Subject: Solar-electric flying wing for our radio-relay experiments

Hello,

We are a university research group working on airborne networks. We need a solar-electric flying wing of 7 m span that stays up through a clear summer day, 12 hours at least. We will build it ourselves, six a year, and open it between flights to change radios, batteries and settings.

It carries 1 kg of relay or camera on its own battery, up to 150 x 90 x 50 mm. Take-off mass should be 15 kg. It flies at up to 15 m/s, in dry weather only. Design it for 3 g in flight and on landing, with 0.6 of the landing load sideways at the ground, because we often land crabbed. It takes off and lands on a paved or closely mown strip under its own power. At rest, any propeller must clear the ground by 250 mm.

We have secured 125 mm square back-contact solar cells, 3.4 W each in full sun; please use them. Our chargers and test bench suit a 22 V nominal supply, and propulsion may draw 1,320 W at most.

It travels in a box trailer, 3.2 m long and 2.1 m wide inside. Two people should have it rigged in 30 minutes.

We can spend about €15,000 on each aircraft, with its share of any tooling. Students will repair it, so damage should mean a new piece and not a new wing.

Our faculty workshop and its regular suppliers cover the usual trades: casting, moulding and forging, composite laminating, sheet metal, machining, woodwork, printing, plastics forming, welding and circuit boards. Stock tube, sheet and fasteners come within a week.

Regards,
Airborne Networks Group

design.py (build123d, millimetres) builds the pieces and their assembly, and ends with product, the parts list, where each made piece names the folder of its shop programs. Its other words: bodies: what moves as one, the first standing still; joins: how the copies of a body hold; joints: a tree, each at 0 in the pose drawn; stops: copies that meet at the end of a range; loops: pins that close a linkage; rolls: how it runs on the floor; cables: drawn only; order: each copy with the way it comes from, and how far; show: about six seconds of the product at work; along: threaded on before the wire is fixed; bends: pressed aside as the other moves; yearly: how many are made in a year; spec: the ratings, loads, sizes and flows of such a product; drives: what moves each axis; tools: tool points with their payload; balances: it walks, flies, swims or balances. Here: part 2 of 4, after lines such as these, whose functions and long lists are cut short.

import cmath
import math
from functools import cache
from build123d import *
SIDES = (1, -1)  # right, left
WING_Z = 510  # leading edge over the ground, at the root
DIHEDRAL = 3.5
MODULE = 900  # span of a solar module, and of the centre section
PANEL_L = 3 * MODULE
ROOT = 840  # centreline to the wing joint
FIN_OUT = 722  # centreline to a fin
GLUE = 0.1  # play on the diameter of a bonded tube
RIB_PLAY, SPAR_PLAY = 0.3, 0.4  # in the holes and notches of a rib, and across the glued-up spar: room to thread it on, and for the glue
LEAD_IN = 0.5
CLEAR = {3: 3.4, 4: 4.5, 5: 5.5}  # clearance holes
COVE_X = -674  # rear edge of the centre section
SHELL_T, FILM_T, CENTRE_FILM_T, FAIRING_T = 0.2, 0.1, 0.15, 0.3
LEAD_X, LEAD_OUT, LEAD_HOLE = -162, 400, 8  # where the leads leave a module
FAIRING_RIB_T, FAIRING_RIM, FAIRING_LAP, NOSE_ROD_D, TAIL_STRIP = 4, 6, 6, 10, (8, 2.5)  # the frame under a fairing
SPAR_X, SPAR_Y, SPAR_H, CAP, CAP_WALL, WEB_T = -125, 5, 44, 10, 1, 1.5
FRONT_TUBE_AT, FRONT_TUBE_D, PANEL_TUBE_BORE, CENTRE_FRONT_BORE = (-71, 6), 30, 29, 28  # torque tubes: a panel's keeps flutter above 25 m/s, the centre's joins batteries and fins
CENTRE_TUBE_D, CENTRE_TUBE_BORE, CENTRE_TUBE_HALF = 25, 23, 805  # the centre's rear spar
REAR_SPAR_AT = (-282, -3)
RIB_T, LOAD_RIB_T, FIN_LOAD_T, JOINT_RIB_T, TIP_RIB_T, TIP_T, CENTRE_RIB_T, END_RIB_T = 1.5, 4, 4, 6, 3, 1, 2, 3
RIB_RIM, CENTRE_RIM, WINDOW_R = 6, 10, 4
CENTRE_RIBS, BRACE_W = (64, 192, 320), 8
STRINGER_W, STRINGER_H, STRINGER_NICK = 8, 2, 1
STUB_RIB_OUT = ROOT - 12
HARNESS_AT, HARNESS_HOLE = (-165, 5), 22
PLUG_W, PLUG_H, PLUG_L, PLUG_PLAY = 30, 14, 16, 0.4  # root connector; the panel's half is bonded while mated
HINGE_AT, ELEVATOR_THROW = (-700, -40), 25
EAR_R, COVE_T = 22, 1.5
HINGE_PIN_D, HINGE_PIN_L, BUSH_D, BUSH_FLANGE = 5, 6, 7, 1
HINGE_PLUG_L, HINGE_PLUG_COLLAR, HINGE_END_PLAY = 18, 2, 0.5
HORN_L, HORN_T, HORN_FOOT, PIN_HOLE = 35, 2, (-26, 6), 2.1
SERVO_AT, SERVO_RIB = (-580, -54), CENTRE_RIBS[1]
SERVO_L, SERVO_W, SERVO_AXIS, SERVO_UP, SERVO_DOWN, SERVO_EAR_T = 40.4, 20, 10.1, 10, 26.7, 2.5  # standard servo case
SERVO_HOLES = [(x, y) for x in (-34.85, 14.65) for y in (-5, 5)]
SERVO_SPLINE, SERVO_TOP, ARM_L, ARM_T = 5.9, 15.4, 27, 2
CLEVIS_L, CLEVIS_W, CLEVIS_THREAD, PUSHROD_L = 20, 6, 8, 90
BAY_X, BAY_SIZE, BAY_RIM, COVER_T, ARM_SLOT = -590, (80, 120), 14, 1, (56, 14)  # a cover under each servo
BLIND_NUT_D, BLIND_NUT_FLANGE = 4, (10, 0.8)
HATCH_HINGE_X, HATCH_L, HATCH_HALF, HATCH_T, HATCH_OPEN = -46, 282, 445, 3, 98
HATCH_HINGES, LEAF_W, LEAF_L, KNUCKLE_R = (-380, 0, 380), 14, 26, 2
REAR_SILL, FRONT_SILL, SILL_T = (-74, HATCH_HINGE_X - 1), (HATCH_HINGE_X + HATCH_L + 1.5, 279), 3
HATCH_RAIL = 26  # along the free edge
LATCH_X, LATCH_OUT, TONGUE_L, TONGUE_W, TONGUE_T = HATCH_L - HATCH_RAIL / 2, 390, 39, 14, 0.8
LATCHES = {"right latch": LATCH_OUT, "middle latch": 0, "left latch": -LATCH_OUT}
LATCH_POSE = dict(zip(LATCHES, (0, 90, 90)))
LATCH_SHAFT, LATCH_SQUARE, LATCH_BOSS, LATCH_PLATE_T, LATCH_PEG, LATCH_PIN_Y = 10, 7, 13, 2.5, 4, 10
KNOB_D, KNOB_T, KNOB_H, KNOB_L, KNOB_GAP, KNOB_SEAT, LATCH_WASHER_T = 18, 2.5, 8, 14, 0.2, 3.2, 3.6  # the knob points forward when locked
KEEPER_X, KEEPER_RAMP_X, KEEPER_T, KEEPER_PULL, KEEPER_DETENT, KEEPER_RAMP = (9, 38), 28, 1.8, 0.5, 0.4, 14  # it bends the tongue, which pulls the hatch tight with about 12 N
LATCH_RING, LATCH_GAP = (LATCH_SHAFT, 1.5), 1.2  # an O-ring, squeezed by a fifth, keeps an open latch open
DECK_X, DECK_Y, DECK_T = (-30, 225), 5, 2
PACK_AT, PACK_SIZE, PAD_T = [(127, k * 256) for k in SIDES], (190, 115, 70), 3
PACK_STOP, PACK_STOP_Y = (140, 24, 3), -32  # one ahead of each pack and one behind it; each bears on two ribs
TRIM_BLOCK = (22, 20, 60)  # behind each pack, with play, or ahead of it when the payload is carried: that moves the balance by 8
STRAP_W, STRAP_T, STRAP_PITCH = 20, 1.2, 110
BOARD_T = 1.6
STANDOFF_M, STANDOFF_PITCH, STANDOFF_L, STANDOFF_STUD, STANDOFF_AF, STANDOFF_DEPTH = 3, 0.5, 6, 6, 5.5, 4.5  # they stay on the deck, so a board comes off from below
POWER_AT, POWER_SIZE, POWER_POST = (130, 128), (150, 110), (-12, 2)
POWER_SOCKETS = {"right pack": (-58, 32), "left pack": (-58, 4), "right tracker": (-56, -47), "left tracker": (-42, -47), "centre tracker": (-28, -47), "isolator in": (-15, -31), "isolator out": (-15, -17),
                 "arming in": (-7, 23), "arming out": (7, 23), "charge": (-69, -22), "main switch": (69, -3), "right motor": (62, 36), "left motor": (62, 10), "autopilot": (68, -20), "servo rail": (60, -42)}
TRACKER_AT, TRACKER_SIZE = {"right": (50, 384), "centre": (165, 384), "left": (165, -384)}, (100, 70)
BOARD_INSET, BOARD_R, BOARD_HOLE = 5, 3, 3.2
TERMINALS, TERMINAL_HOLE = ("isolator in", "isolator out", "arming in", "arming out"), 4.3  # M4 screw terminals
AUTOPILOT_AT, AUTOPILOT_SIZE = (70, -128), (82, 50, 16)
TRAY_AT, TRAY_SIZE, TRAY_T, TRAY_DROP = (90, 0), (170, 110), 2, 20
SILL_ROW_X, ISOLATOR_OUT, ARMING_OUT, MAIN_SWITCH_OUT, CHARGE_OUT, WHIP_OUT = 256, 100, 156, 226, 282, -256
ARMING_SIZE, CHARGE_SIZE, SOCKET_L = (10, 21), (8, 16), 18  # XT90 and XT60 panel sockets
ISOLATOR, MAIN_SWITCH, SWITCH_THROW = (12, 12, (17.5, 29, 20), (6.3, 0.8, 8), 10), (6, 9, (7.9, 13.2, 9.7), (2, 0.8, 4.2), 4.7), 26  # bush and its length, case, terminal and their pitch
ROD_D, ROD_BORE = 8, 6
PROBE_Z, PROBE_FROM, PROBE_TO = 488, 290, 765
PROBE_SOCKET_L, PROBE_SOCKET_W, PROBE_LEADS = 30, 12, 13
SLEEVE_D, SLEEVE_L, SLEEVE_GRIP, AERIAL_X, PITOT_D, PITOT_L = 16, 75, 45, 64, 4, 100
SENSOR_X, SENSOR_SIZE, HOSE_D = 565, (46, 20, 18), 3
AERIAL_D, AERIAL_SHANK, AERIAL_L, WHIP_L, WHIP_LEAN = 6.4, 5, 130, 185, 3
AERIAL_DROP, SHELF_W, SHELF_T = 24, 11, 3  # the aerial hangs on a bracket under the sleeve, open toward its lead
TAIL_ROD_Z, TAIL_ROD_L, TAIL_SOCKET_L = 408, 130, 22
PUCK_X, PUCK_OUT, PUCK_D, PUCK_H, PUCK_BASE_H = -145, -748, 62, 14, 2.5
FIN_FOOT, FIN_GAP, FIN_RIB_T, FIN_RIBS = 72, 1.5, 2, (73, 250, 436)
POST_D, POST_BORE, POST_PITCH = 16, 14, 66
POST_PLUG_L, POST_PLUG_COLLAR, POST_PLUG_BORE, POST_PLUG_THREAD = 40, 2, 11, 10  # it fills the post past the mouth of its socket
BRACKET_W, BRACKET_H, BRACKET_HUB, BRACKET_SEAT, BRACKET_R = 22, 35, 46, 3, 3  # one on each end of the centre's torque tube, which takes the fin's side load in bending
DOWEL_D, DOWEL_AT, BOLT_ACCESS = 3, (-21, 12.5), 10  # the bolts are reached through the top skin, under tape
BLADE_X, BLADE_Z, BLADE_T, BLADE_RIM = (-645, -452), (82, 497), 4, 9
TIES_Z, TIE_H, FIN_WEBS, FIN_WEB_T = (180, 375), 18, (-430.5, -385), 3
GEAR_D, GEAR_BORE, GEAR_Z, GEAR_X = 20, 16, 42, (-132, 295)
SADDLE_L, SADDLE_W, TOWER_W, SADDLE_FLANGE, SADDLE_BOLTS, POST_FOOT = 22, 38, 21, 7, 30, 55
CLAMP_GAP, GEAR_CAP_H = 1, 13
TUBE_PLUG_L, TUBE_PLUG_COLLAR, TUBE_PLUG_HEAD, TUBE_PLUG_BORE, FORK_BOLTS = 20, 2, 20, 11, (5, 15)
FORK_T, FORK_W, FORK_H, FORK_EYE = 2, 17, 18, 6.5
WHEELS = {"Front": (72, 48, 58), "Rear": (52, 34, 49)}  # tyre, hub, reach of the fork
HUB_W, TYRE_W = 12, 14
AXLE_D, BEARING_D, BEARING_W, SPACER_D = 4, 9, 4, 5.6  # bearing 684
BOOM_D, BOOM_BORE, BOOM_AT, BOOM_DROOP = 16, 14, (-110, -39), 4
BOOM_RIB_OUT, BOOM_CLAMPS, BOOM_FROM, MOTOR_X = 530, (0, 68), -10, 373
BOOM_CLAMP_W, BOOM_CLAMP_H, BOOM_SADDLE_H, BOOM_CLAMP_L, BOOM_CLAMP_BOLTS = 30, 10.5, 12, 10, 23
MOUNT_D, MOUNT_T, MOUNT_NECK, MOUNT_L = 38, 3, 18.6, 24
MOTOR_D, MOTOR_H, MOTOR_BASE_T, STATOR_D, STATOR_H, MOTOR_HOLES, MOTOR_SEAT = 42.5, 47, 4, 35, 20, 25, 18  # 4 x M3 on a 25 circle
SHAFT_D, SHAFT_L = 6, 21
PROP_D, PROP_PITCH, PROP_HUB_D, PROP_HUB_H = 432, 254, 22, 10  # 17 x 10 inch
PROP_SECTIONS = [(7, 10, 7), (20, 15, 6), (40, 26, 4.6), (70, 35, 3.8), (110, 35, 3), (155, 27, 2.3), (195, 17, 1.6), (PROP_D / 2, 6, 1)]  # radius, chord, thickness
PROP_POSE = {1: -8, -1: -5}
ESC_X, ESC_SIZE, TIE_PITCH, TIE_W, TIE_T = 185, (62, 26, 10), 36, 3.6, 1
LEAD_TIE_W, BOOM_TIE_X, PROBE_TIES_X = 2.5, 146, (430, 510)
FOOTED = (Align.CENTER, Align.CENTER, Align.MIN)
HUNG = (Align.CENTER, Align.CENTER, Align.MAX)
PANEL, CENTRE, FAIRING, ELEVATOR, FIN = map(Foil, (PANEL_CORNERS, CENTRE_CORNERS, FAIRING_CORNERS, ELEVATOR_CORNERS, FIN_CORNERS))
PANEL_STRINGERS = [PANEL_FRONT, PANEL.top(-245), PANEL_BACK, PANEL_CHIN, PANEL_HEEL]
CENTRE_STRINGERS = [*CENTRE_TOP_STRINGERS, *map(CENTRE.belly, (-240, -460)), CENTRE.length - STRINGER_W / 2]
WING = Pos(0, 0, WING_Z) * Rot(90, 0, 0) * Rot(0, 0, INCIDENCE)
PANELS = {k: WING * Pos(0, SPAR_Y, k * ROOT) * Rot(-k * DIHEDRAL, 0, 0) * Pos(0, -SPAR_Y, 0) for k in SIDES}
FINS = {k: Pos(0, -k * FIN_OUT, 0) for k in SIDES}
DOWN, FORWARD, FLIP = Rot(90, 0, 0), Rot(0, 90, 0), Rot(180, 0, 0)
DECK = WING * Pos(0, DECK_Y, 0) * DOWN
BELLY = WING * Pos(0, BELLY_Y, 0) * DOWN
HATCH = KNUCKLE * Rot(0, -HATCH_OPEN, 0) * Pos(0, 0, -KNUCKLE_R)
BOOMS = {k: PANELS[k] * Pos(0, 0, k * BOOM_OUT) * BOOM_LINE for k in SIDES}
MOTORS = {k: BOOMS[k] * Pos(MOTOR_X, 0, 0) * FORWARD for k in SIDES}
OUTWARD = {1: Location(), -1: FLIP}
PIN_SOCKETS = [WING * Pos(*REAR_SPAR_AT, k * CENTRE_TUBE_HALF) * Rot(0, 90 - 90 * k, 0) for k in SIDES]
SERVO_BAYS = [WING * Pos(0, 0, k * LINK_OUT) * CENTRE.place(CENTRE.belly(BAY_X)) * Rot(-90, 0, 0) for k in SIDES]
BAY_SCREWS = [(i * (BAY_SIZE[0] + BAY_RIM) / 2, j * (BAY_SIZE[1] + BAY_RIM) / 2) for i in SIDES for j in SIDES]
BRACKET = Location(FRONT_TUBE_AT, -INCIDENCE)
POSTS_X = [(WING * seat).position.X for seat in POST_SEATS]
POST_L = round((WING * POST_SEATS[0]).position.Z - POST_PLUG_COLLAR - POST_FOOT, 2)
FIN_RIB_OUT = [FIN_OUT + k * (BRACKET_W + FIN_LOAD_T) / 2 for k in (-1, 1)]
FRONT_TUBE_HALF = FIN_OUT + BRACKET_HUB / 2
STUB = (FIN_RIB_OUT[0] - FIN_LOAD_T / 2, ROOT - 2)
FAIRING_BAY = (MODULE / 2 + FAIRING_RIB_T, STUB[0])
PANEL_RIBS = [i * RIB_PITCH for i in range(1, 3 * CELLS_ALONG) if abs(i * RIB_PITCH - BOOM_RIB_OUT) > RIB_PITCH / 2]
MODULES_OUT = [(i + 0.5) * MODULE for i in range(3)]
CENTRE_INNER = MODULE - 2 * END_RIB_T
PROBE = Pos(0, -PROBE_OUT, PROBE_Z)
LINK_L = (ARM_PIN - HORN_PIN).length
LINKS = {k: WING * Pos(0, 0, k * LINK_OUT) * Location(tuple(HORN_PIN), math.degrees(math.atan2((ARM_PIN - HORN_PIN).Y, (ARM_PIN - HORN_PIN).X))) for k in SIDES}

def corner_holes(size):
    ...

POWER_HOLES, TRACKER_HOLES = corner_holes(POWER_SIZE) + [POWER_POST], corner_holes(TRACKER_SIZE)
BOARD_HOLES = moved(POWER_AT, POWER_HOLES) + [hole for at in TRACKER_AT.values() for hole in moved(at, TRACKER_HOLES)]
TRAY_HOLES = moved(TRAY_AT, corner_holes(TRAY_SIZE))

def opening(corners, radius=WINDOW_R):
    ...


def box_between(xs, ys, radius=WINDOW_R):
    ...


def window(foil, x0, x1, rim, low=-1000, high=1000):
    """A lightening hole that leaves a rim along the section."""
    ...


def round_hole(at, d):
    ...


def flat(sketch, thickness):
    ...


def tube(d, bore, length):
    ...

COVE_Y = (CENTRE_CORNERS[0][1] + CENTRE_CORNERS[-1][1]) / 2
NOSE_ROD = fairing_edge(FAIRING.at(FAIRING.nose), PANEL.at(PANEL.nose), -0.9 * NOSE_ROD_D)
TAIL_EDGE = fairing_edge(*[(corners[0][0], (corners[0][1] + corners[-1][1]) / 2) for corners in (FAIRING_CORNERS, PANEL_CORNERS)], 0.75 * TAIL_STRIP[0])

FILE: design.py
def make_servo_case():
    middle = SERVO_AXIS - SERVO_L / 2
    with BuildPart() as case:
        with Locations((middle, 0, -SERVO_DOWN)):
            Box(SERVO_L, SERVO_W, SERVO_UP + SERVO_DOWN, align=FOOTED)
        fillet(case.edges().filter_by(Axis.Z), 1)
        with BuildSketch():
            with Locations((middle, 0)):
                RectangleRounded(54.5, SERVO_W, 1.6)
            with Locations(*SERVO_HOLES):
                Circle(2.2, mode=Mode.SUBTRACT)
        extrude(amount=SERVO_EAR_T)
        with Locations((0, 0, SERVO_UP)):
            Cylinder(6.5, 1.6, align=FOOTED)
        with Locations((-8, 0, SERVO_UP)):
            Cylinder(5, 1.6, align=FOOTED)
        with Locations((0, 0, SERVO_UP + 1.6)):
            Hole(SERVO_SPLINE / 2 + 0.05, 6)
    return case.part


def make_servo_output():
    """The splined shaft, 25 teeth, with its arm and the arm's screw."""
    with BuildPart() as output:
        with Locations((0, 0, SERVO_UP - 4.3)):
            Cylinder(SERVO_SPLINE / 2, 8, align=FOOTED)
        with Locations((0, 0, SERVO_TOP + 1.2)):
            Cylinder(4.2, 4.5, align=HUNG)
            Cylinder(2.7, 1.5, align=FOOTED)
        with BuildSketch(Plane.XY.offset(SERVO_TOP + 1.2 - ARM_T)):
            Polygon((-4.2, 0), (-2.8, -ARM_L), (2.8, -ARM_L), (4.2, 0), align=None)
            with Locations((0, -ARM_L)):
                Circle(2.8)
                Circle(PIN_HOLE / 2, mode=Mode.SUBTRACT)
        extrude(amount=ARM_T)
    return output.part


def make_clevis():
    with BuildPart() as clevis:
        with BuildSketch():
            Circle(CLEVIS_W / 2)
            Rectangle(CLEVIS_L, CLEVIS_W, align=(Align.MIN, Align.CENTER))
        extrude(amount=CLEVIS_W / 2, both=True)
        Box(2 * (CLEVIS_L - CLEVIS_THREAD), 2 * CLEVIS_W, ARM_T + 0.2, mode=Mode.SUBTRACT)
        Hole(PIN_HOLE / 2, CLEVIS_W)
        with Locations(Pos(CLEVIS_L, 0, 0) * FORWARD):
            Hole(1.5, CLEVIS_THREAD)
    return clevis.part


def make_servo_frame():
    with BuildSketch() as frame:
        RectangleRounded(*[size + 2 * BAY_RIM for size in BAY_SIZE], 5)
        RectangleRounded(*BAY_SIZE, WINDOW_R, mode=Mode.SUBTRACT)
        with Locations(*BAY_SCREWS):
            Circle((BLIND_NUT_D + GLUE) / 2, mode=Mode.SUBTRACT)
    return flat(frame.sketch, SILL_T)


def make_servo_cover():
    with BuildSketch() as cover:
        RectangleRounded(*[size + 2 * BAY_RIM for size in BAY_SIZE], 5)
        with Locations((BAY_X - SERVO_AT[0] - ARM_SLOT[0] / 2, 0)):
            RectangleRounded(2 * ARM_SLOT[0], ARM_SLOT[1], 3, align=(Align.MIN, Align.CENTER), mode=Mode.SUBTRACT)  # open to the rear, so that it comes off past the pushrod
        with Locations(*BAY_SCREWS):
            Circle(CLEAR[3] / 2, mode=Mode.SUBTRACT)
    return flat(cover.sketch, COVER_T)


def make_blind_nut():
    with BuildPart() as piece:
        Cylinder(BLIND_NUT_FLANGE[0] / 2, BLIND_NUT_FLANGE[1], align=FOOTED)
        Cylinder(BLIND_NUT_D / 2, SILL_T - 0.2, align=HUNG)
        Hole(1.5, 2 * SILL_T)
    return piece.part


# ---------------------------------------------------------------- hatch, deck and equipment


def latch_holes():
    return [round_hole((LATCH_X, out - y), d) for out in LATCHES.values() for y, d in ((0, LATCH_BOSS), (LATCH_PIN_Y, DOWEL_D))]


def make_hatch_frame():
    with BuildSketch() as frame:
        add(box_between((1, HATCH_L), (-HATCH_HALF, HATCH_HALF), 2))
        for middle in (-330, -110, 110, 330):
            for xs in ((25, 132), (138, HATCH_L - HATCH_RAIL)):
                add(box_between(xs, (middle - 106, middle + 106), 10), mode=Mode.SUBTRACT)
        add(latch_holes(), mode=Mode.SUBTRACT)
    return flat(frame.sketch, HATCH_T)


def make_hatch_skin():
    with BuildSketch() as face:
        add(box_between((1, HATCH_L), (-HATCH_HALF, HATCH_HALF), 2))
        with Locations(*[(0, y) for y in HATCH_HINGES]):
            Rectangle(2 * LEAF_W + 2, LEAF_L + 2, mode=Mode.SUBTRACT)
        add(latch_holes(), mode=Mode.SUBTRACT)
    return flat(face.sketch, FILM_T)


def hinge_leaf(way):
    """way -1: the leaf with the pin; 1: the one that turns on it."""
    with BuildPart() as leaf:
        with Locations((way * (LEAF_W + KNUCKLE_R + 0.3) / 2, 0, -KNUCKLE_R)):
            Box(LEAF_W - KNUCKLE_R - 0.3, LEAF_L, 1, align=FOOTED)
        for y, length in ((0, 10),) if way > 0 else [(k * (LEAF_L / 2 + 5.1) / 2, LEAF_L / 2 - 5.1) for k in SIDES]:
            with Locations((0, y, 0)):
                Cylinder(KNUCKLE_R, length, rotation=(90, 0, 0))
            with Locations((way * KNUCKLE_R, y, -KNUCKLE_R)):
                Box(2 * KNUCKLE_R, length, 1, align=FOOTED)
        Cylinder(0.8 if way > 0 else 0.75, LEAF_L, rotation=(90, 0, 0), mode=Mode.SUBTRACT if way > 0 else Mode.ADD)
    return leaf.part


# A latch's pieces lie about its axis, with z = 0 on the hatch's inner skin and +z toward the inside of the wing
HATCH_SKINNED = HATCH_T + 2 * FILM_T
KNOB_Z = -HATCH_SKINNED - KNOB_GAP


def make_latch_tongue():
    with BuildSketch() as tongue:
        with Locations((TONGUE_L / 2, 0)):
            SlotCenterToCenter(TONGUE_L, TONGUE_W)
        Rectangle(LATCH_SQUARE + GLUE, LATCH_SQUARE + GLUE, mode=Mode.SUBTRACT)
    return flat(tongue.sketch, TONGUE_T)


def make_latch_plate():
    """The latch's bearing, pinned to the hatch. Its two pegs stop the tongue at locked and at open."""
    beside, along = -(TONGUE_W + LATCH_PEG) / 2, KEEPER_X[0] - 1 - LATCH_PEG / 2
    with BuildPart() as plate:
        extrude(box_between((-HATCH_RAIL / 2, KEEPER_X[0] - 1), (-HATCH_RAIL / 2, HATCH_RAIL / 2), 2), LATCH_PLATE_T)
        with Locations((along, -beside), (beside, -along)):
            Cylinder(LATCH_PEG / 2, 2 * LATCH_PLATE_T, align=FOOTED)
        Cylinder(LATCH_BOSS / 2, HATCH_SKINNED, align=HUNG)
        with Locations((0, LATCH_PIN_Y)):
            Cylinder(DOWEL_D / 2, HATCH_T, align=HUNG)
        Hole((LATCH_SHAFT + RIB_PLAY) / 2, HATCH_RAIL)
    return plate.part


def make_latch_knob():
    with BuildPart() as knob:
        with BuildSketch(Plane.XY.offset(KNOB_Z)) as pointer:
            Polygon((KNOB_L + 4, 0), (0, 6), (2 - KNOB_L, 3), (2 - KNOB_L, -3), (0, -6), align=None)
            fillet(pointer.vertices(), 1.5)
        extrude(amount=-KNOB_H)
        with Locations((0, 0, KNOB_Z)):
            Cylinder(KNOB_D / 2, KNOB_T, align=HUNG)
            Cylinder(LATCH_SHAFT / 2 + 1.4 * LATCH_RING[1], LATCH_GAP - KNOB_GAP, align=HUNG, mode=Mode.SUBTRACT)  # the O-ring's seat
        with Locations((0, 0, LATCH_PLATE_T)):
            Cylinder(LATCH_SHAFT / 2, LATCH_PLATE_T - KNOB_Z + KNOB_T, align=HUNG)
            Box(LATCH_SQUARE, LATCH_SQUARE, 3 * TONGUE_T, align=FOOTED)
        with Locations(Pos(0, 0, KNOB_Z - KNOB_H) * FLIP):
            CounterBoreHole(CLEAR[4] / 2, LEAD_HOLE / 2, KNOB_H - KNOB_SEAT, HATCH_RAIL)
    return knob.part


def make_latch_washer():
    """It caps the knob's square and clamps the tongue's root."""
    with BuildPart() as cap:
        Cylinder(TONGUE_W / 2 - RIB_PLAY, LATCH_WASHER_T, align=FOOTED)
        Box(LATCH_SQUARE + RIB_PLAY, LATCH_SQUARE + RIB_PLAY, 2.5 * TONGUE_T, align=FOOTED, mode=Mode.SUBTRACT)
        Hole(CLEAR[4] / 2, LATCH_WASHER_T)
    return cap.part


def make_latch_keeper():
    """On the sill, with a lip for the hatch's edge. The tongue climbs its ramp and drops behind the crest."""
    seat, edge = LATCH_PLATE_T + KEEPER_PULL, TONGUE_W / 2 + 0.5
    ramp = [(edge, 0), (edge, seat), (-edge, seat), (-edge - 1.5, seat + KEEPER_DETENT), (-edge - 3, seat + KEEPER_DETENT), (-edge - 3 - KEEPER_RAMP, KEEPER_T), (-edge - 3 - KEEPER_RAMP, 0)]
    with BuildPart() as keeper:
        extrude(box_between((KEEPER_X[0], KEEPER_X[1] + 2), (ramp[-1][0], edge + 2), 2), KEEPER_T)
        with BuildSketch(Plane.YZ.offset(KEEPER_RAMP_X)):
            Polygon(*ramp, align=None)
        extrude(amount=KEEPER_X[1] - KEEPER_RAMP_X, dir=(1, 0, 0))
    return keeper.part


def make_rear_sill():
    with BuildSketch() as sill:
        with Locations((sum(REAR_SILL) / 2, 0)):
            Rectangle(REAR_SILL[1] - REAR_SILL[0], CENTRE_INNER)
    return flat(sill.sketch, SILL_T)


def make_front_sill():
    with BuildSketch() as sill:
        with Locations((sum(FRONT_SILL) / 2, 0)):
            Rectangle(FRONT_SILL[1] - FRONT_SILL[0], CENTRE_INNER)
        for out, d in ((ISOLATOR_OUT, ISOLATOR[0] + 2 * GLUE), (MAIN_SWITCH_OUT, MAIN_SWITCH[0] + 2 * GLUE), (WHIP_OUT, AERIAL_D + GLUE)):
            with Locations((SILL_ROW_X, out)):
                Circle(d / 2, mode=Mode.SUBTRACT)
        for out, (w, h) in ((ARMING_OUT, ARMING_SIZE), (CHARGE_OUT, CHARGE_SIZE)):
            with Locations((SILL_ROW_X, out)):
                Rectangle(w + RIB_PLAY, h + RIB_PLAY, mode=Mode.SUBTRACT)
    return flat(sill.sketch, SILL_T)


STRAPS_AT = [(x + k * STRAP_PITCH / 2, y) for x, y in PACK_AT for k in SIDES]


def make_deck():
    with BuildSketch() as deck:
        with Locations((sum(DECK_X) / 2, 0)):
            Rectangle(DECK_X[1] - DECK_X[0], CENTRE_INNER)
        with Locations(*BOARD_HOLES, *TRAY_HOLES):
            Circle(CLEAR[3] / 2, mode=Mode.SUBTRACT)
        with Locations(*[(x, y + k * (PACK_SIZE[1] / 2 - 0.4)) for x, y in STRAPS_AT for k in SIDES]):
            RectangleRounded(STRAP_W + 3, 4, 1, mode=Mode.SUBTRACT)
        cut_outs = [((-18, 40), 128, 100), ((70, 108), 128, 100), ((128, 190), 128, 100), ((-18, 18), -128, 100), ((122, 146), -128, 100), ((25, 155), 0, 100), ((185, 213), 0, 100), ((18, 82), 384, 100), ((133, 197), 384, 100),
                    ((133, 197), -384, 100), ((-18, 12), -384, 100), *[(xs, y, 90) for _, y in PACK_AT for xs in ((-18, 48), (100, 156))]]
        for xs, y, width in cut_outs:
            add(box_between(xs, (y - width / 2, y + width / 2), 8), mode=Mode.SUBTRACT)
    return flat(deck.sketch, DECK_T)


def make_payload_tray():
    with BuildSketch() as tray:
        RectangleRounded(*TRAY_SIZE, 5)
        with Locations(*corner_holes(TRAY_SIZE)):
            Circle(CLEAR[3] / 2, mode=Mode.SUBTRACT)
        with GridLocations(30, 36, 5, 3):
            SlotOverall(18, 8, mode=Mode.SUBTRACT)  # for the payload's screws or straps
    return flat(tray.sketch, TRAY_T)


def make_pack_pad():
    with BuildSketch() as pad:
        RectangleRounded(PACK_SIZE[0] - 10, PACK_SIZE[1] - 14, 6)
        RectangleRounded(56, 70, 6, mode=Mode.SUBTRACT)
    return flat(pad.sketch, PAD_T)


def make_pack_stop():
    with BuildSketch() as stop:
        RectangleRounded(*PACK_STOP[:2], 3)
    return flat(stop.sketch, PACK_STOP[2])


def make_trim_block():
    with BuildPart() as block:
        Box(*TRIM_BLOCK)
    return block.part


def make_autopilot_pad():
    with BuildSketch() as pad:
        RectangleRounded(*AUTOPILOT_SIZE[:2], 4)
    return flat(pad.sketch, PAD_T)


def make_pack():
    with BuildPart() as pack:
        Box(*PACK_SIZE, align=FOOTED)
        fillet(pack.edges().filter_by(Axis.X), 8)
    return pack.part


def make_pack_strap():
    width, top, bottom = PACK_SIZE[1], -DECK_T, PAD_T + PACK_SIZE[2]
    with BuildPart() as strap:
        for out, mode in ((STRAP_T, Mode.ADD), (0, Mode.SUBTRACT)):
            with BuildSketch(Plane.YZ) as loop:
                with Locations((0, (top + bottom) / 2)):
                    Rectangle(width + 2 * out, bottom - top + 2 * out)
                fillet(loop.vertices().group_by(Axis.Y)[-1], 8 + out)
                fillet(loop.vertices().group_by(Axis.Y)[0], 1 + out)
            extrude(amount=STRAP_W / 2, both=True, mode=mode)
    return strap.part


def board(size, holes, more=()):
    """more: (place, diameter)."""
    with BuildPart() as laminate:
        with BuildSketch():
            RectangleRounded(*size, BOARD_R)
            for at, d in [*[(hole, BOARD_HOLE) for hole in holes], *more]:
                with Locations(at):
                    Circle(d / 2, mode=Mode.SUBTRACT)
        extrude(amount=BOARD_T)
    return laminate.part


def make_power_board():
    return board(POWER_SIZE, POWER_HOLES, [(POWER_SOCKETS[name], TERMINAL_HOLE) for name in TERMINALS])


def make_tracker():
    return board(TRACKER_SIZE, TRACKER_HOLES)


def case(size, radius=3):
    with BuildPart() as box:
        Box(*size, align=FOOTED)
        fillet(box.edges().filter_by(Axis.Z), radius)
        chamfer(box.edges().group_by(Axis.Z)[-1], 1)
    return box.part


def make_root_socket():
    with BuildPart() as socket:
        Box(PLUG_W, PLUG_H, PLUG_L, align=HUNG)
        Box(PLUG_W - 3.8, PLUG_H - 3.8, 7.5, align=HUNG, mode=Mode.SUBTRACT)
    return socket.part


def make_root_plug():
    with BuildPart() as plug:
        Box(PLUG_W, PLUG_H, PLUG_L, align=FOOTED)
        Box(PLUG_W - 4, PLUG_H - 4, 7, align=HUNG)
        chamfer(plug.edges().group_by(Axis.Z)[0], 0.6)
    return plug.part


def panel_socket(w, h):
    with BuildPart() as socket:
        Box(w, h, SOCKET_L, align=HUNG)
        Box(w + 6, h + 10, 1.5, align=FOOTED)
        Box(w - 2.04, h - 2.04, 20, mode=Mode.SUBTRACT)
    return socket.part


def make_arming_plug():
    w, h = ARMING_SIZE
    with BuildPart() as plug:
        with Locations((0, 0, 1.5)):
            Box(w - 2, h - 2, 11, align=HUNG)
            Box(w, h, 14, align=FOOTED)
        fillet(plug.edges().group_by(Axis.Z)[-1].filter_by(Axis.X), 6)
    return plug.part


def toggle(d, bush, body, tab, pitch):
    with BuildPart() as switch:
        Box(*body, align=HUNG)
        Cylinder(d / 2, bush, align=FOOTED)
        with Locations(*[(0, k * pitch / 2, -body[2]) for k in SIDES]):
            Box(*tab, align=HUNG)
        with Locations((0, 0, bush - 0.75 * d)):
            Cylinder(0.36 * d + 0.05, bush, align=FOOTED, mode=Mode.SUBTRACT)
    return switch.part


def toggle_lever(d, reach, tip):
    with BuildPart() as lever:
        Sphere(0.36 * d)
        Cone(d / 6, tip / 2, reach, align=FOOTED)
        with Locations((0, 0, reach)):
            Sphere(tip / 2 + 0.05)
    return lever.part


# ---------------------------------------------------------------- probe, aerials, puck


def make_probe_socket():
    with BuildPart() as socket:
        Box(PROBE_SOCKET_L, PROBE_SOCKET_W, PROBE_SOCKET_W + 2, align=(Align.MIN, Align.CENTER, Align.CENTER))
        with Locations((PROBE_SOCKET_L / 2, -PROBE_SOCKET_W / 2 + 1, 0)):
            Box(PROBE_SOCKET_L, 2, 26)  # the foot that is bonded to the rib
        with Locations(Pos(PROBE_SOCKET_L, 0, 0) * FORWARD):
            CounterBoreHole(ROD_BORE / 2, ROD_D / 2 + GLUE, PROBE_SOCKET_L - 2, PROBE_SOCKET_L)
    return socket.part


HOSE_PORT = Pos(SLEEVE_GRIP + 8, 0) * Rot(0, -45, 0)


def make_sleeve():
    with BuildPart() as sleeve:
        with Locations(FORWARD):
            Cylinder(SLEEVE_D / 2, SLEEVE_L, align=FOOTED)
        chamfer(sleeve.edges().filter_by(GeomType.CIRCLE), 2.5)
        with Locations(Rot(0, -90, 0)):
            Hole(ROD_D / 2 + GLUE, SLEEVE_GRIP)
        with Locations(Pos(SLEEVE_L, 0, 0) * FORWARD):
            Hole(PITOT_D / 2 + GLUE, SLEEVE_L - SLEEVE_GRIP - 5)  # blind, and sealed with resin: the pitot's pressure has no way out but the hose
        with Locations((AERIAL_X, 0, -AERIAL_DROP)):
            with Locations((SHELF_W / 2 + 1, 0)):
                Box(SHELF_T + 1, SHELF_W - 4, AERIAL_DROP - SLEEVE_D / 2 + 2, align=FOOTED)
                Box(SHELF_W / 2 + 1, SHELF_W - 4, SHELF_T, align=(Align.MAX, Align.CENTER, Align.MIN))
            Cylinder(SHELF_W / 2, SHELF_T, align=FOOTED)
            Cylinder(AERIAL_D / 2 + GLUE, SHELF_T, align=FOOTED, mode=Mode.SUBTRACT)
        with Locations(HOSE_PORT):
            Cylinder(HOSE_D / 2 + GLUE, SLEEVE_D, align=FOOTED, mode=Mode.SUBTRACT)  # port for the pressure hose
    return sleeve.part


def make_tail_socket():
    with BuildPart() as socket:
        Box(TAIL_SOCKET_L, ROD_D + 4, 18, align=(Align.MIN, Align.CENTER, Align.CENTER))
        Box(BLADE_RIM * 2, ROD_D + 4, 18, align=(Align.MAX, Align.CENTER, Align.CENTER))
        chamfer(socket.edges().filter_by(Axis.X), 1.5)
        Box(BLADE_RIM * 2, BLADE_T + 2 * FILM_T + GLUE, 18, align=(Align.MAX, Align.CENTER, Align.CENTER), mode=Mode.SUBTRACT)
        with Locations(Pos(TAIL_SOCKET_L, 0, 0) * FORWARD):
            Hole(ROD_D / 2 + GLUE, TAIL_SOCKET_L - 3)
    return socket.part


def aerial(length, d, lean=0):
    """On an SMA bulkhead, whose lead leaves the back of its shank."""
    with BuildPart() as whip:
        Cylinder(AERIAL_D / 2, AERIAL_SHANK, align=HUNG)
        Cylinder(5, 30, align=FOOTED)
        with Locations(Pos(0, 0, 27) * Rot(0, lean, 0)):
            Cone(d / 2, d / 3, length - 27, align=FOOTED)
    return whip.part


def make_pitot():
    with BuildPart() as pitot:
        Cylinder(PITOT_D / 2, PITOT_L, align=FOOTED)
        chamfer(pitot.edges().group_by(Axis.Z)[-1], 0.8)
        Hole(0.8, PITOT_L)
    return pitot.part


def make_airspeed_sensor():
    with BuildPart() as sensor:
        add(case(SENSOR_SIZE))
        Cylinder((ROD_D + GLUE) / 2, SENSOR_SIZE[0], rotation=(0, 90, 0), mode=Mode.SUBTRACT)
    return sensor.part


PUCK = WING * Pos(0, 0, PUCK_OUT) * PANEL.place(PANEL.top(PUCK_X), SHELL_T) * Rot(-90, 0, 0)


def make_puck_base():
    with BuildPart() as base:
        with Locations((0, 0, PUCK_BASE_H)):
            Cylinder(PUCK_D / 2 - 3, 2 * PUCK_BASE_H, align=HUNG)
            Hole(LEAD_HOLE, 2 * PUCK_BASE_H)
        extrude(PUCK.inverse() * WING * Pos(0, 0, PUCK_OUT) * PANEL.face(0, PANEL.length, SHELL_T), PUCK_D, both=True, mode=Mode.SUBTRACT)
    return base.part


def make_puck():
    with BuildPart() as puck:
        Cylinder(PUCK_D / 2, PUCK_H, align=FOOTED)
        fillet(puck.edges().group_by(Axis.Z)[-1], 10)
    return puck.part


# ---------------------------------------------------------------- fins and gear


def bracket_outline():
    return box_between([k * (POST_PITCH + BRACKET_W) / 2 for k in (-1, 1)], (-BRACKET_H / 2, BRACKET_H / 2), BRACKET_R)


def make_fin_bracket():
    """Both sockets are bored in one set-up, and the fin is built on its posts as they stand in them."""
    with BuildPart() as bracket:
        extrude(bracket_outline(), BRACKET_W / 2, both=True)
        Cylinder(BRACKET_H / 2, BRACKET_HUB)
        Hole((FRONT_TUBE_D + GLUE) / 2, BRACKET_HUB)
        chamfer(bracket.edges().filter_by(GeomType.CIRCLE).filter_by(lambda edge: abs(edge.radius - (FRONT_TUBE_D + GLUE) / 2) < 0.01), LEAD_IN)
        with Locations(DOWEL_AT):
            Hole((DOWEL_D + GLUE) / 2, BRACKET_W)
        with Locations(*[Pos(k * POST_PITCH / 2, -BRACKET_H / 2) * DOWN for k in SIDES]):
            CounterBoreHole(CLEAR[4] / 2, (POST_D + GLUE) / 2, BRACKET_H - BRACKET_SEAT, BRACKET_H)
            Cone(POST_D / 2 - 1, (POST_D + GLUE) / 2 + LEAD_IN, 1 + GLUE / 2 + LEAD_IN, align=HUNG, mode=Mode.SUBTRACT)
    return bracket.part


def make_post_plug():
    with BuildPart() as plug:
        Cylinder((POST_BORE - GLUE) / 2, POST_PLUG_L, align=HUNG)
        Cylinder((POST_D - GLUE) / 2, POST_PLUG_COLLAR, align=HUNG)
        chamfer(plug.edges().group_by(Axis.Z)[0], LEAD_IN)
        with Locations((0, 0, -POST_PLUG_THREAD)):
            Cylinder(POST_PLUG_BORE / 2, POST_PLUG_L, align=HUNG, mode=Mode.SUBTRACT)
        Hole(2, POST_PLUG_L)
    return plug.part


FIN_RIB_BACK = FIN_WEBS[0] + FIN_WEB_T / 2
COAX_Z = FIN_RIBS[2] + 7


def make_fin_rib():
    with BuildSketch() as rib:
        add(FIN.face(FIN.top(FIN_RIB_BACK), FIN.belly(FIN_RIB_BACK)))
        add([round_hole((x, 0), POST_D) for x in POSTS_X], mode=Mode.SUBTRACT)
        for x0, x1 in ((-88, -54), (-190, -140), (-255, -198), (-325, -263)):
            add(window(FIN, x0, x1, 4.5), mode=Mode.SUBTRACT)
    return flat(rib.sketch, FIN_RIB_T)


def fin_web(x, zs, ties):
    with BuildSketch() as web:
        with Locations((0, sum(zs) / 2)):
            Rectangle(2 * FIN.heights(x - FIN_WEB_T / 2)[1], zs[1] - zs[0])
        with Locations(*[(0, z) for z in ties]):
            Rectangle(BLADE_T, TIE_H, mode=Mode.SUBTRACT)
        if zs[1] > COAX_Z:
            with Locations((0, COAX_Z)):
                Circle(1.75, mode=Mode.SUBTRACT)
    return flat(web.sketch, FIN_WEB_T)


def make_fin_tail_web():
    return fin_web(FIN_WEBS[0], (FIN_FOOT, FIN_RIBS[2] + 14), TIES_Z)


def make_lower_fin_web():
    return fin_web(FIN_WEBS[1], (FIN_RIBS[0] + FIN_RIB_T / 2, FIN_RIBS[1] - FIN_RIB_T / 2), TIES_Z[:1])


def make_upper_fin_web():
    return fin_web(FIN_WEBS[1], (FIN_RIBS[1] + FIN_RIB_T / 2, FIN_RIBS[2] - FIN_RIB_T / 2), TIES_Z[1:])


def make_fin_brace():
    """It hangs the fin's tail and the blade on the rear post"""
    xs, zs = (FIN_WEBS[1] + FIN_WEB_T / 2, POSTS_X[1] - POST_D / 2), (FIN_RIBS[1] + FIN_RIB_T / 2, FIN_RIBS[2] - FIN_RIB_T / 2)
    (x0, x1), (z0, z1) = ((low + BRACE_W, high - BRACE_W) for low, high in (xs, zs))
    with BuildSketch() as brace:
        add(box_between(xs, zs, 1))
        add([opening([(x0 + BRACE_W, z0), (x1, z0), (x1, z1 - BRACE_W / 2)]), opening([(x0, z0 + BRACE_W / 2), (x1 - BRACE_W, z1), (x0, z1)])], mode=Mode.SUBTRACT)
    return flat(brace.sketch, RIB_T)


def make_fin_skin():
    with BuildPart() as sheet:
        extrude(Pos(0, 0, FIN_FOOT) * FIN.band(0, FIN.length, 0, SHELL_T), WING_Z - FIN_FOOT, dir=(0, 0, 1))
        extrude(WING * PANEL.face(0, PANEL.length, FIN_GAP), 30, both=True, mode=Mode.SUBTRACT)
        with Locations(WING * Pos(-PANEL_L / 2, 0, 0)):
            Box(2 * PANEL_L, 200, 60, align=(Align.CENTER, Align.MIN, Align.CENTER), mode=Mode.SUBTRACT)
    return sheet.part


def make_blade_frame():
    (x0, x1), (z0, z1) = BLADE_X, BLADE_Z
    with BuildSketch() as frame:
        add(box_between(BLADE_X, BLADE_Z, 2))
        with Locations(*[(x1, z) for z in TIES_Z]):
            Rectangle(FIN_WEBS[1] + FIN_WEB_T / 2 - x1, TIE_H, align=(Align.MIN, Align.CENTER))
        levels = [z0 + BLADE_RIM - 3, TIES_Z[0], sum(TIES_Z) / 2, TIES_Z[1], z1 - BLADE_RIM + 3]
        bar = lambda z: TIE_H / 2 if z in TIES_Z else 3
        for low, high in zip(levels, levels[1:]):
            add(box_between((x0 + BLADE_RIM, x1 - BLADE_RIM), (low + bar(low), high - bar(high)), 14), mode=Mode.SUBTRACT)
    return flat(frame.sketch, BLADE_T)


def make_blade_skin():
    return flat(box_between(BLADE_X, BLADE_Z, 2), FILM_T)


SADDLE_TOP = FIN_RIBS[0] - FIN_RIB_T / 2 - GEAR_Z
SADDLE_DEPTH = SADDLE_TOP + GEAR_Z - POST_FOOT


def make_gear_saddle():
    with BuildPart() as saddle:
        with BuildSketch() as end:
            with Locations((0, CLAMP_GAP / 2)):
                Rectangle(SADDLE_W, SADDLE_FLANGE, align=(Align.CENTER, Align.MIN))
                Rectangle(TOWER_W, SADDLE_TOP - CLAMP_GAP / 2, align=(Align.CENTER, Align.MIN))
            fillet([v for v in end.vertices() if abs(abs(v.X) - TOWER_W / 2) < 0.01 and 1 < v.Y < SADDLE_TOP - 1], 4.5)
            Circle(GEAR_D / 2, mode=Mode.SUBTRACT)
        extrude(amount=SADDLE_L / 2, both=True)
        with Locations(Pos(0, SADDLE_TOP, 0) * Rot(-90, 0, 0)):
            Hole((POST_D + GLUE) / 2, SADDLE_DEPTH)
        chamfer(saddle.faces().sort_by(Axis.Y)[-1].inner_wires()[0].edges(), LEAD_IN)
        with Locations(*[Pos(k * SADDLE_BOLTS / 2, 0, 0) * DOWN for k in SIDES]):
            Hole(1.5, 2 * SADDLE_FLANGE)
    return saddle.part


def half_clamp(d, width, height, length, bolts, hole=CLEAR[3]):
    with BuildPart() as clamp:
        with BuildSketch():
            with Locations((0, CLAMP_GAP / 2)):
                Rectangle(width, height, align=(Align.CENTER, Align.MIN))
            Circle(d / 2, mode=Mode.SUBTRACT)
        extrude(amount=length / 2, both=True)
        with Locations(*[Pos(k * bolts / 2, 0, 0) * DOWN for k in SIDES]):
            Hole(hole / 2, 2 * height)
    return clamp.part


def make_gear_cap():
    return half_clamp(GEAR_D, SADDLE_W, GEAR_CAP_H, SADDLE_L, SADDLE_BOLTS)


def make_tube_plug():
    """Its spigot is bonded into the gear tube, and the fork's two cheeks are screwed to the flats of its head."""
    with BuildPart() as plug:
        with BuildSketch():
            Circle(GEAR_D / 2)
            Rectangle(GEAR_D, FORK_W, mode=Mode.INTERSECT)
        extrude(amount=TUBE_PLUG_HEAD)
        with Locations((0, 0, -TUBE_PLUG_L)):
            Cylinder((GEAR_BORE - GLUE) / 2, TUBE_PLUG_L - TUBE_PLUG_COLLAR, align=FOOTED)
        Cylinder(GEAR_D / 2, TUBE_PLUG_COLLAR, align=HUNG)
        chamfer(plug.edges().group_by(Axis.Z)[0], LEAD_IN)
        with Locations((0, 0, -TUBE_PLUG_COLLAR)):
            Cylinder(TUBE_PLUG_BORE / 2, TUBE_PLUG_L, align=HUNG, mode=Mode.SUBTRACT)
        with Locations(*[Pos(0, 0, z) * DOWN for z in FORK_BOLTS]):
            Hole(1.5, GEAR_D)
    return plug.part


def axle_at(wheel):
    return WHEELS[wheel][2], WHEELS[wheel][0] / 2 - GEAR_Z

def fork_cheek(wheel):
    eye = complex(*axle_at(wheel))
    tangent = lambda corner, k: eye + cmath.rect(FORK_EYE, cmath.phase(eye - corner) + k * (math.pi - math.acos(FORK_EYE / abs(eye - corner))))
    low, tip, high = [(p.real, p.imag) for p in (tangent(complex(TUBE_PLUG_HEAD, -FORK_H / 2), -1), eye + FORK_EYE, tangent(complex(TUBE_PLUG_HEAD, FORK_H / 2), 1))]
    with BuildSketch() as cheek:
        with BuildLine():
            Polyline(high, (TUBE_PLUG_HEAD, FORK_H / 2), (0, FORK_H / 2), (0, -FORK_H / 2), (TUBE_PLUG_HEAD, -FORK_H / 2), low)
            ThreePointArc(low, tip, high)
        make_face()
        fillet(cheek.vertices().group_by(Axis.X)[0], 2)
        with Locations(axle_at(wheel)):
            Circle(AXLE_D / 2 + GLUE, mode=Mode.SUBTRACT)
        with Locations(*[(x, 0) for x in FORK_BOLTS]):
            Circle(CLEAR[3] / 2, mode=Mode.SUBTRACT)
    return flat(cheek.sketch, FORK_T)


def make_front_cheek():
    return fork_cheek("Front")


def make_rear_cheek():
    return fork_cheek("Rear")


def hub(wheel):
    d = WHEELS[wheel][1]
    with BuildPart() as piece:
        Cylinder(d / 2, HUB_W)
        with Locations(Pos(0, 0, HUB_W / 2), FLIP * Pos(0, 0, HUB_W / 2)):
            CounterBoreHole(3.8, (BEARING_D - 0.04) / 2, BEARING_W, HUB_W)
        with PolarLocations(d / 4 + 2.5, 5):
            Hole(d / 4 - 5.5, HUB_W)
    return piece.part


def tyre(wheel):
    d, bore, _ = WHEELS[wheel]
    with BuildPart() as piece:
        Cylinder(d / 2, TYRE_W)
        fillet(piece.edges().filter_by(GeomType.CIRCLE), 6.5)
        Hole(bore / 2, TYRE_W)
    return piece.part


AXLE_SPACER_L, BEARING_SPACER_L = (FORK_W - HUB_W) / 2, HUB_W - 2 * BEARING_W
SPACER_BORE = AXLE_D + 0.1


def make_axle_spacer():
    return tube(SPACER_D, SPACER_BORE, AXLE_SPACER_L)


def make_bearing_spacer():
    return tube(SPACER_D, SPACER_BORE, BEARING_SPACER_L)


# ---------------------------------------------------------------- booms, motors, propellers


def make_boom_saddle():
    """Tapped through: screwed to the rib from one side, and the cap to it from the other."""
    return half_clamp(BOOM_D, BOOM_CLAMP_W, BOOM_SADDLE_H, BOOM_CLAMP_L, BOOM_CLAMP_BOLTS, 3)


def make_boom_cap():
    return half_clamp(BOOM_D, BOOM_CLAMP_W, BOOM_CLAMP_H, BOOM_CLAMP_L, BOOM_CLAMP_BOLTS)


MOTOR_BOLTS = [(MOTOR_HOLES / 2 * x, MOTOR_HOLES / 2 * y) for x, y in ((1, 0), (0, 1), (-1, 0), (0, -1))]
MOUNT_BORE, VENT_D, VENT_CIRCLE = 12, 5.8, 30
VENTS = [(i * VENT_CIRCLE / math.sqrt(8), j * VENT_CIRCLE / math.sqrt(8)) for i in SIDES for j in SIDES]
PHASES, PHASE_D, GROMMET = [VENTS[0], VENTS[2], VENTS[3]], 3.6, (6, 4, 10)  # three of the vents take a phase wire each


def make_motor_mount():
    with BuildPart() as mount:
        Cylinder(MOUNT_D / 2, MOUNT_T, align=HUNG)
        Cylinder(MOUNT_NECK / 2, MOUNT_L, align=HUNG)
        with Locations(Pos(0, 0, -MOUNT_L) * FLIP):
            CounterBoreHole(MOUNT_BORE / 2, (BOOM_D + GLUE) / 2, MOUNT_L - MOUNT_T, MOUNT_L)
        chamfer(mount.faces().sort_by(Axis.Z)[0].inner_wires()[0].edges(), LEAD_IN)
        with Locations(*MOTOR_BOLTS):
            Hole(CLEAR[3] / 2, MOUNT_T)
        with Locations(*VENTS):
            Hole(VENT_D / 2, MOUNT_T)  # cooling air, and the phase wires
    return mount.part


def make_motor_base():
    with BuildPart() as base:
        with BuildSketch():
            Circle(MOUNT_D / 2)
            with PolarLocations(MOUNT_D / 2, 4, 45):
                Circle(6.5, mode=Mode.SUBTRACT)
        extrude(amount=MOTOR_BASE_T)
        Cylinder(7, MOTOR_H - 8, align=FOOTED)  # tube that holds the two bearings and carries the stator
        with Locations(*MOTOR_BOLTS):
            Hole(1.5, MOTOR_BASE_T)
        Hole(SHAFT_D / 2 + 0.05, MOTOR_H)
    return base.part


def make_motor_windings():
    with BuildPart() as stator:
        with Locations((0, 0, MOTOR_H / 2 - 1)):
            Cylinder(STATOR_D / 2, STATOR_H)
            Cylinder(STATOR_D / 2 - 1, STATOR_H + 10)
            Hole(7, MOTOR_H)
            with PolarLocations(STATOR_D * 0.42, 12):
                Box(STATOR_D * 0.3, 1.4, MOTOR_H, mode=Mode.SUBTRACT)
    return stator.part


def make_motor_bell():
    with BuildPart() as bell:
        with Locations((0, 0, MOTOR_BASE_T + 0.5)):
            Cylinder(MOTOR_D / 2, MOTOR_H - MOTOR_BASE_T - 5, align=FOOTED)
        chamfer(bell.edges().group_by(Axis.Z)[-1], 2)
        Cylinder(STATOR_D / 2 + 0.25, MOTOR_H - 7.9, align=FOOTED, mode=Mode.SUBTRACT)
        with Locations((0, 0, MOTOR_H)):
            with PolarLocations(13.5, 6):
                Hole(3.5, 10)
            Cylinder(MOTOR_SEAT / 2, 5, align=HUNG)
        with Locations((0, 0, 0.5)):
            Cylinder(SHAFT_D / 2, MOTOR_H + SHAFT_L - 0.5, align=FOOTED)
        chamfer(bell.edges().group_by(Axis.Z)[-1], 0.6)
    return bell.part


def propeller(hand):
    """hand 1 pulls toward +z when it turns right-handed about z."""
    sections = []
    for radius, chord, thickness in PROP_SECTIONS:
        twist = min(math.degrees(math.atan2(PROP_PITCH, 2 * math.pi * radius)), 10 + radius)
        edges = [Edge.make_three_point_arc((-k * chord / 2, 0), (0, k * share * thickness), (k * chord / 2, 0)) for k, share in ((1, 0.4), (-1, 0.6))]
        sections.append(Pos(0, radius, PROP_HUB_H / 2) * Rot(-90, 0, 0) * Rot(0, 0, hand * twist) * Face(Wire(edges)))
    with BuildPart() as prop:
        blade = loft(sections)
        add(blade.rotate(Axis.Z, 180))
        Cylinder(PROP_HUB_D / 2, PROP_HUB_H, align=FOOTED)
        Hole(SHAFT_D / 2, 2 * PROP_HUB_H)
    return prop.part


def make_esc_tie():
    """Round the boom and the controller that lies on its side."""
    r, half, top = BOOM_D / 2, ESC_SIZE[1] / 2, BOOM_D / 2 + ESC_SIZE[2]
    lean = math.atan2(r, half) - math.acos(r / math.hypot(half, r))
    touch = (r * math.cos(lean), r * math.sin(lean))
    with BuildPart() as tie:
        with BuildSketch() as loop:
            with BuildLine():
                Polyline(touch, (half, r), (half, top), (-half, top), (-half, r), (-touch[0], touch[1]))
                ThreePointArc((-touch[0], touch[1]), (0, -r), touch)
            inside = make_face()
            offset(amount=TIE_T)
            add(inside, mode=Mode.SUBTRACT)
        extrude(amount=TIE_W / 2, both=True)
        with Locations((0, top + 2, 0)):
            Box(6, 4, 6)
    return tie.part


def lead_tie(d, leads):
    """Round a tube and the leads (x, y, diameter) that lie along it."""
    rounds = sorted(((complex(x, y), size / 2) for x, y, size in leads), key=lambda lead: cmath.phase(lead[0])) + [(0, d / 2)]
    ways = [cmath.phase(b - a) - math.acos((ra - rb) / abs(b - a)) for (a, ra), (b, rb) in zip(rounds, rounds[1:] + rounds[:1])]
    at = lambda i, angle, out: (lambda p: (p.real, p.imag))(rounds[i][0] + cmath.rect(rounds[i][1] + out, angle))
    with BuildPart() as tie:
        for out, mode in ((TIE_T, Mode.ADD), (0, Mode.SUBTRACT)):
            with BuildSketch():
                with BuildLine():
                    for i, angle in enumerate(ways):
                        ThreePointArc(at(i, ways[i - 1], out), at(i, angle - (angle - ways[i - 1]) % math.tau / 2, out), at(i, angle, out))
                        Line(at(i, angle, out), at((i + 1) % len(ways), angle, out))
                make_face()
            extrude(amount=LEAD_TIE_W / 2, both=True, mode=mode)
        with Locations((-d / 2 - 2.2, 0, 0)):
            Box(4, 4.5, 4.5)
    return tie.part


# ---------------------------------------------------------------- standard fasteners

CAP_HEADS = {2: (3.8, 1.5), 3: (5.5, 2.5), 4: (7, 3), 5: (8.5, 4)}  # ISO 4762: head, key
BUTTON_HEADS = {3: (5.7, 1.65, 2), 4: (7.6, 2.2, 2.5)}  # ISO 7380: head, height, key
LOCK_NUTS = {2: (4, 1.6, 2.2), 3: (5.5, 2.4, 4), 4: (7, 3.2, 5), 5: (8, 4.7, 6.2), 6: (10, 5.2, 7)}  # ISO 10511: flats, hexagon, height
WASHERS = {3: (3.2, 7, 0.5), 4: (4.3, 9, 0.8), 5: (5.3, 10, 1), 6: (6.4, 12, 1.6)}  # ISO 7089
WASHER_T = {d: size[2] for d, size in WASHERS.items()}


def screw(d, length, button=False):
    head, height, key = BUTTON_HEADS[d] if button else (CAP_HEADS[d][0], d, CAP_HEADS[d][1])
    with BuildPart() as piece:
        Cylinder(head / 2, height, align=FOOTED)
        if button:
            fillet(piece.edges().group_by(Axis.Z)[-1], 0.8 * height)
        else:
            chamfer(piece.edges().group_by(Axis.Z)[-1], d / 10)
        Cylinder(d / 2, length, align=HUNG)
        chamfer(piece.edges().group_by(Axis.Z)[0], 0.12 * d)
        with BuildSketch(Plane.XY.offset(height)):
            RegularPolygon(key / 2, 6, major_radius=False)
        extrude(amount=-0.55 * height, mode=Mode.SUBTRACT)
    return piece.part


def nut(d, flats, hexagon, height):
    with BuildPart() as piece:
        with BuildSketch():
            RegularPolygon(flats / 2, 6, major_radius=False)
        extrude(amount=hexagon)
        if height > hexagon:
            Cylinder(0.46 * flats, height, align=FOOTED)
        Hole(d / 2, height)
    return piece.part


def make_board_standoff():
    up, down = (Align.CENTER, Align.CENTER, Align.MIN), (Align.CENTER, Align.CENTER, Align.MAX)
    with BuildPart() as standoff:
        Cylinder(0.59 * STANDOFF_AF, STANDOFF_L, align=up)
        chamfer(standoff.edges().filter_by(GeomType.CIRCLE), 0.08 * STANDOFF_AF)  # turned ends, which cut the hexagon's corners
        with BuildSketch():
            RegularPolygon(STANDOFF_AF / 2, 6, major_radius=False, rotation=30)
        extrude(amount=STANDOFF_L, mode=Mode.INTERSECT)
        with Locations((0, 0, STANDOFF_L)):
            Cylinder(STANDOFF_M / 2, STANDOFF_DEPTH, align=down, mode=Mode.SUBTRACT)  # female thread, at its major diameter
        Cylinder(STANDOFF_M / 2 - 0.65 * STANDOFF_PITCH, 1.5 * STANDOFF_PITCH, align=down)  # undercut
        with Locations((0, 0, -1.5 * STANDOFF_PITCH)):
            Cylinder(STANDOFF_M / 2, STANDOFF_STUD - 1.5 * STANDOFF_PITCH, align=down)  # stud
        chamfer(standoff.edges().group_by(Axis.Z)[0], 0.6 * STANDOFF_PITCH)
    return standoff.part


def threaded_rod(d, length):
    with BuildPart() as rod:
        Cylinder(d / 2, length, align=HUNG)
    return rod.part


def dowel(d, length):
    with BuildPart() as pin:
        Cylinder(d / 2, length, align=FOOTED)
        chamfer(pin.edges().filter_by(GeomType.CIRCLE), d / 10)
    return pin.part


def lock_nut(d):
    return nut(d, *LOCK_NUTS[d])


def washer(d):
    return tube(WASHERS[d][1], WASHERS[d][0], WASHER_T[d])


def o_ring(bore, cord):
    with BuildPart() as ring:
        Torus((bore + cord) / 2, cord / 2)
    return ring.part


# ---------------------------------------------------------------- where each copy lies: the right side's first


def up(z):
    return Pos(0, 0, z)


def back(z):
    """On the far side of a joint, facing away."""
    return FLIP * up(z)


def on_panels(outs, place=Location()):
    return [PANELS[k] * up(k * out) * place for k in SIDES for out in outs]


def on_wing(outs, place=Location()):
    return [WING * up(k * out) * place for k in SIDES for out in outs]


def on_fins(places):
    return [FINS[k] * place for k in SIDES for place in places]


def each(places, *further):
    return [place * more for place in places for more in further]


SPANWISE, ACROSS, SIDEWAYS = Rot(0, -90, 0), Plane.YZ.location, Plane.XZ.location
LYING = {k: Plane(x_dir=(0, 0, k), z_dir=(0, 1, 0), origin=(0, 0, 0)).location for k in SIDES}
CAPS = [Pos(SPAR_X, SPAR_Y + k * (SPAR_H - CAP) / 2) for k in (-1, 1)]
WEBS_X = [SPAR_X + k * (CAP + WEB_T) / 2 for k in (-1, 1)]
HINGE_FACE = MODULE / 2 - END_RIB_T - BUSH_FLANGE - HINGE_END_PLAY
at_root = lambda at: [PANELS[k] * Pos(*at) * OUTWARD[k] for k in SIDES]
on_fairings = lambda frame: [WING * Pos(frame.position.X, frame.position.Y, k * frame.position.Z) * Rot(0, 0, 90 - 90 * k) * Location((0, 0, 0), frame.orientation) for k in SIDES]
post_tops = on_fins([Pos(x, 0, POST_FOOT + POST_L + POST_PLUG_COLLAR) for x in POSTS_X])
hinges = [WING * Pos(*HINGE_AT) * OUTWARD[k] for k in SIDES]
servos = [WING * Pos(*SERVO_AT, k * (SERVO_RIB + CENTRE_RIB_T / 2)) * OUTWARD[k] for k in SIDES]
servo_bolts = each(servos, *[Pos(*hole) for hole in SERVO_HOLES])
cover_screws = each(SERVO_BAYS, *[Pos(*hole) for hole in BAY_SCREWS])
clevises = [LINKS[k] * end * OUTWARD[k] for k in SIDES for end in (Location(), Pos(LINK_L, 0) * Rot(0, 0, 180))]
latches = [HATCH * Pos(LATCH_X, out) * back(HATCH_T + FILM_T) for out in LATCHES.values()]
knobs = [latch * Rot(0, 0, -pose) for latch, pose in zip(latches, LATCH_POSE.values())]
board_bolts = [DECK * Pos(*hole) for hole in BOARD_HOLES]
tray_bolts = [DECK * Pos(*hole) for hole in TRAY_HOLES]
isolator, main_switch = (BELLY * Pos(SILL_ROW_X, out, -SILL_T) for out in (ISOLATOR_OUT, MAIN_SWITCH_OUT))
lever = lambda place, size: place * up(size[1] - 0.35 * size[0]) * Rot(-SWITCH_THROW / 2, 0, 0)
tail_rod = FINS[1] * Pos(BLADE_X[0], 0, TAIL_ROD_Z) * Rot(0, 0, 180)
sleeves = [PROBE * Pos(PROBE_TO - SLEEVE_GRIP, 0), tail_rod * Pos(3 + TAIL_ROD_L - SLEEVE_GRIP, 0)]
saddles = on_fins([Pos(x, 0, GEAR_Z) * ACROSS for x in POSTS_X])
forks = {"Front": on_fins([Pos(GEAR_X[1] + TUBE_PLUG_COLLAR, 0, GEAR_Z)]), "Rear": on_fins([Pos(GEAR_X[0] - TUBE_PLUG_COLLAR, 0, GEAR_Z) * Rot(0, 0, 180)])}
wheels = {wheel: each(forks[wheel], Pos(axle_at(wheel)[0], 0, axle_at(wheel)[1]) * DOWN) for wheel in WHEELS}
cheeks = [DOWN * up(k * (FORK_W + FORK_T) / 2) for k in SIDES]
all_forks, axles = forks["Front"] + forks["Rear"], wheels["Front"] + wheels["Rear"]
bearings = each(axles, up(BEARING_SPACER_L / 2), back(BEARING_SPACER_L / 2))
boom_bolts = [BOOMS[k] * Pos(x, i * BOOM_CLAMP_BOLTS / 2) * OUTWARD[k] for k in SIDES for x in BOOM_CLAMPS for i in SIDES]
boom_caps = [BOOMS[k] * Pos(x, 0) * OUTWARD[k] * ACROSS for k in SIDES for x in BOOM_CLAMPS]
boom_grip, lug_back = BOOM_CLAMP_H + CLAMP_GAP / 2, BOOM_SADDLE_H + CLAMP_GAP / 2 + LOAD_RIB_T
motors = [MOTORS[k] for k in SIDES]
rotors = [MOTORS[k] * Rot(0, 0, PROP_POSE[k]) for k in SIDES]
escs = [BOOMS[k] * Pos(ESC_X, 0) * OUTWARD[k] for k in SIDES]

AT = {
    "Centre spar cap": each([WING], *CAPS),
    "Centre web": [WING * Pos(x, SPAR_Y) * SPANWISE for x in WEBS_X],
    "Centre rear spar": [WING * Pos(*REAR_SPAR_AT, -CENTRE_TUBE_HALF)],
    "Centre torque tube": [WING * Pos(*FRONT_TUBE_AT, -FRONT_TUBE_HALF)],
    "Pin socket": PIN_SOCKETS,
    "Stub rib": on_wing([STUB_RIB_OUT]),
    "Centre rib": on_wing(CENTRE_RIBS),
    "End rib": on_wing([(MODULE - END_RIB_T) / 2]),
    "Fin load rib": on_wing(FIN_RIB_OUT),
    "Joint rib": on_panels([-JOINT_RIB_T / 2]),
    "Centre stringer": [WING * CENTRE.chord(s, STRINGER_W, -STRINGER_H / 2) * LYING[1] for s in CENTRE_STRINGERS],
    "Cove web": [WING * Pos(COVE_X - COVE_T / 2, COVE_Y) * SPANWISE],
    "Deck": [DECK * up(-DECK_T / 2)],
    "Rear sill": [BELLY * up(-SILL_T / 2)],
    "Front sill": [BELLY * up(-SILL_T / 2)],
    "Centre backing": [WING],
    "Centre nose shell": [WING],
    "Centre lower skin": [WING],
    "Centre solar module": [WING],
    "Right fairing": [WING * up(MODULE / 2)],
    "Left fairing": [WING * up(-MODULE / 2)],
    "Fairing rib": on_wing([(MODULE + FAIRING_RIB_T) / 2]),
    "Fairing former": on_wing([sum(FAIRING_BAY) / 2]),
    "Nose rod": on_fairings(NOSE_ROD),
    "Tail strip": on_fairings(TAIL_EDGE),
    "Right stub skin": [WING * up(sum(STUB) / 2)],
    "Left stub skin": [WING * up(-sum(STUB) / 2)],
    "Stub tail shell": on_wing([sum(STUB) / 2]),
    "Fin bracket": on_wing([FIN_OUT], BRACKET),
    "Bracket dowel": on_wing([FIN_OUT], BRACKET * Pos(*DOWEL_AT, -BRACKET_W / 2 - FIN_LOAD_T)),
    "Bracket bolt": each(post_tops, up(BRACKET_SEAT)),
    "Root socket": at_root(HARNESS_AT),
    "Joiner": [WING * Pos(SPAR_X, SPAR_Y, k * ROOT) * Rot(-k * DIHEDRAL / 2, 0, 0) * SPANWISE for k in SIDES],
    "Panel spar cap": each(on_panels([PANEL_L / 2]), *CAPS),
    "Root web": [PANELS[k] * Pos(x, SPAR_Y, k * MODULES_OUT[0]) * OUTWARD[k] * SPANWISE for k in SIDES for x in WEBS_X],
    "Outer web": [PANELS[k] * Pos(x, SPAR_Y, k * out) * SPANWISE for k in SIDES for out in MODULES_OUT[1:] for x in WEBS_X],
    "Panel rear spar": at_root(REAR_SPAR_AT),
    "Panel torque tube": at_root(FRONT_TUBE_AT),
    "Splice block": on_panels([MODULE, 2 * MODULE], Pos(SPAR_X, SPAR_Y)),
    "Panel rib": on_panels(PANEL_RIBS),
    "Root rib": on_panels([LOAD_RIB_T / 2]),
    "Boom rib": on_panels([BOOM_RIB_OUT]),
    "Tip rib": on_panels([PANEL_L - TIP_RIB_T / 2]),
    "Tip cap": on_panels([PANEL_L + TIP_T / 2]),
    "Panel stringer": [PANELS[k] * up(k * PANEL_L / 2) * PANEL.chord(s, STRINGER_W, -STRINGER_H / 2) * LYING[k] for k in SIDES for s in PANEL_STRINGERS],
    "Panel nose shell": on_panels([PANEL_L / 2]),
    "Panel tail shell": on_panels([PANEL_L / 2]),
    "Right lower skin": on_panels([PANEL_L / 2])[:1],
    "Left lower skin": on_panels([PANEL_L / 2])[1:],
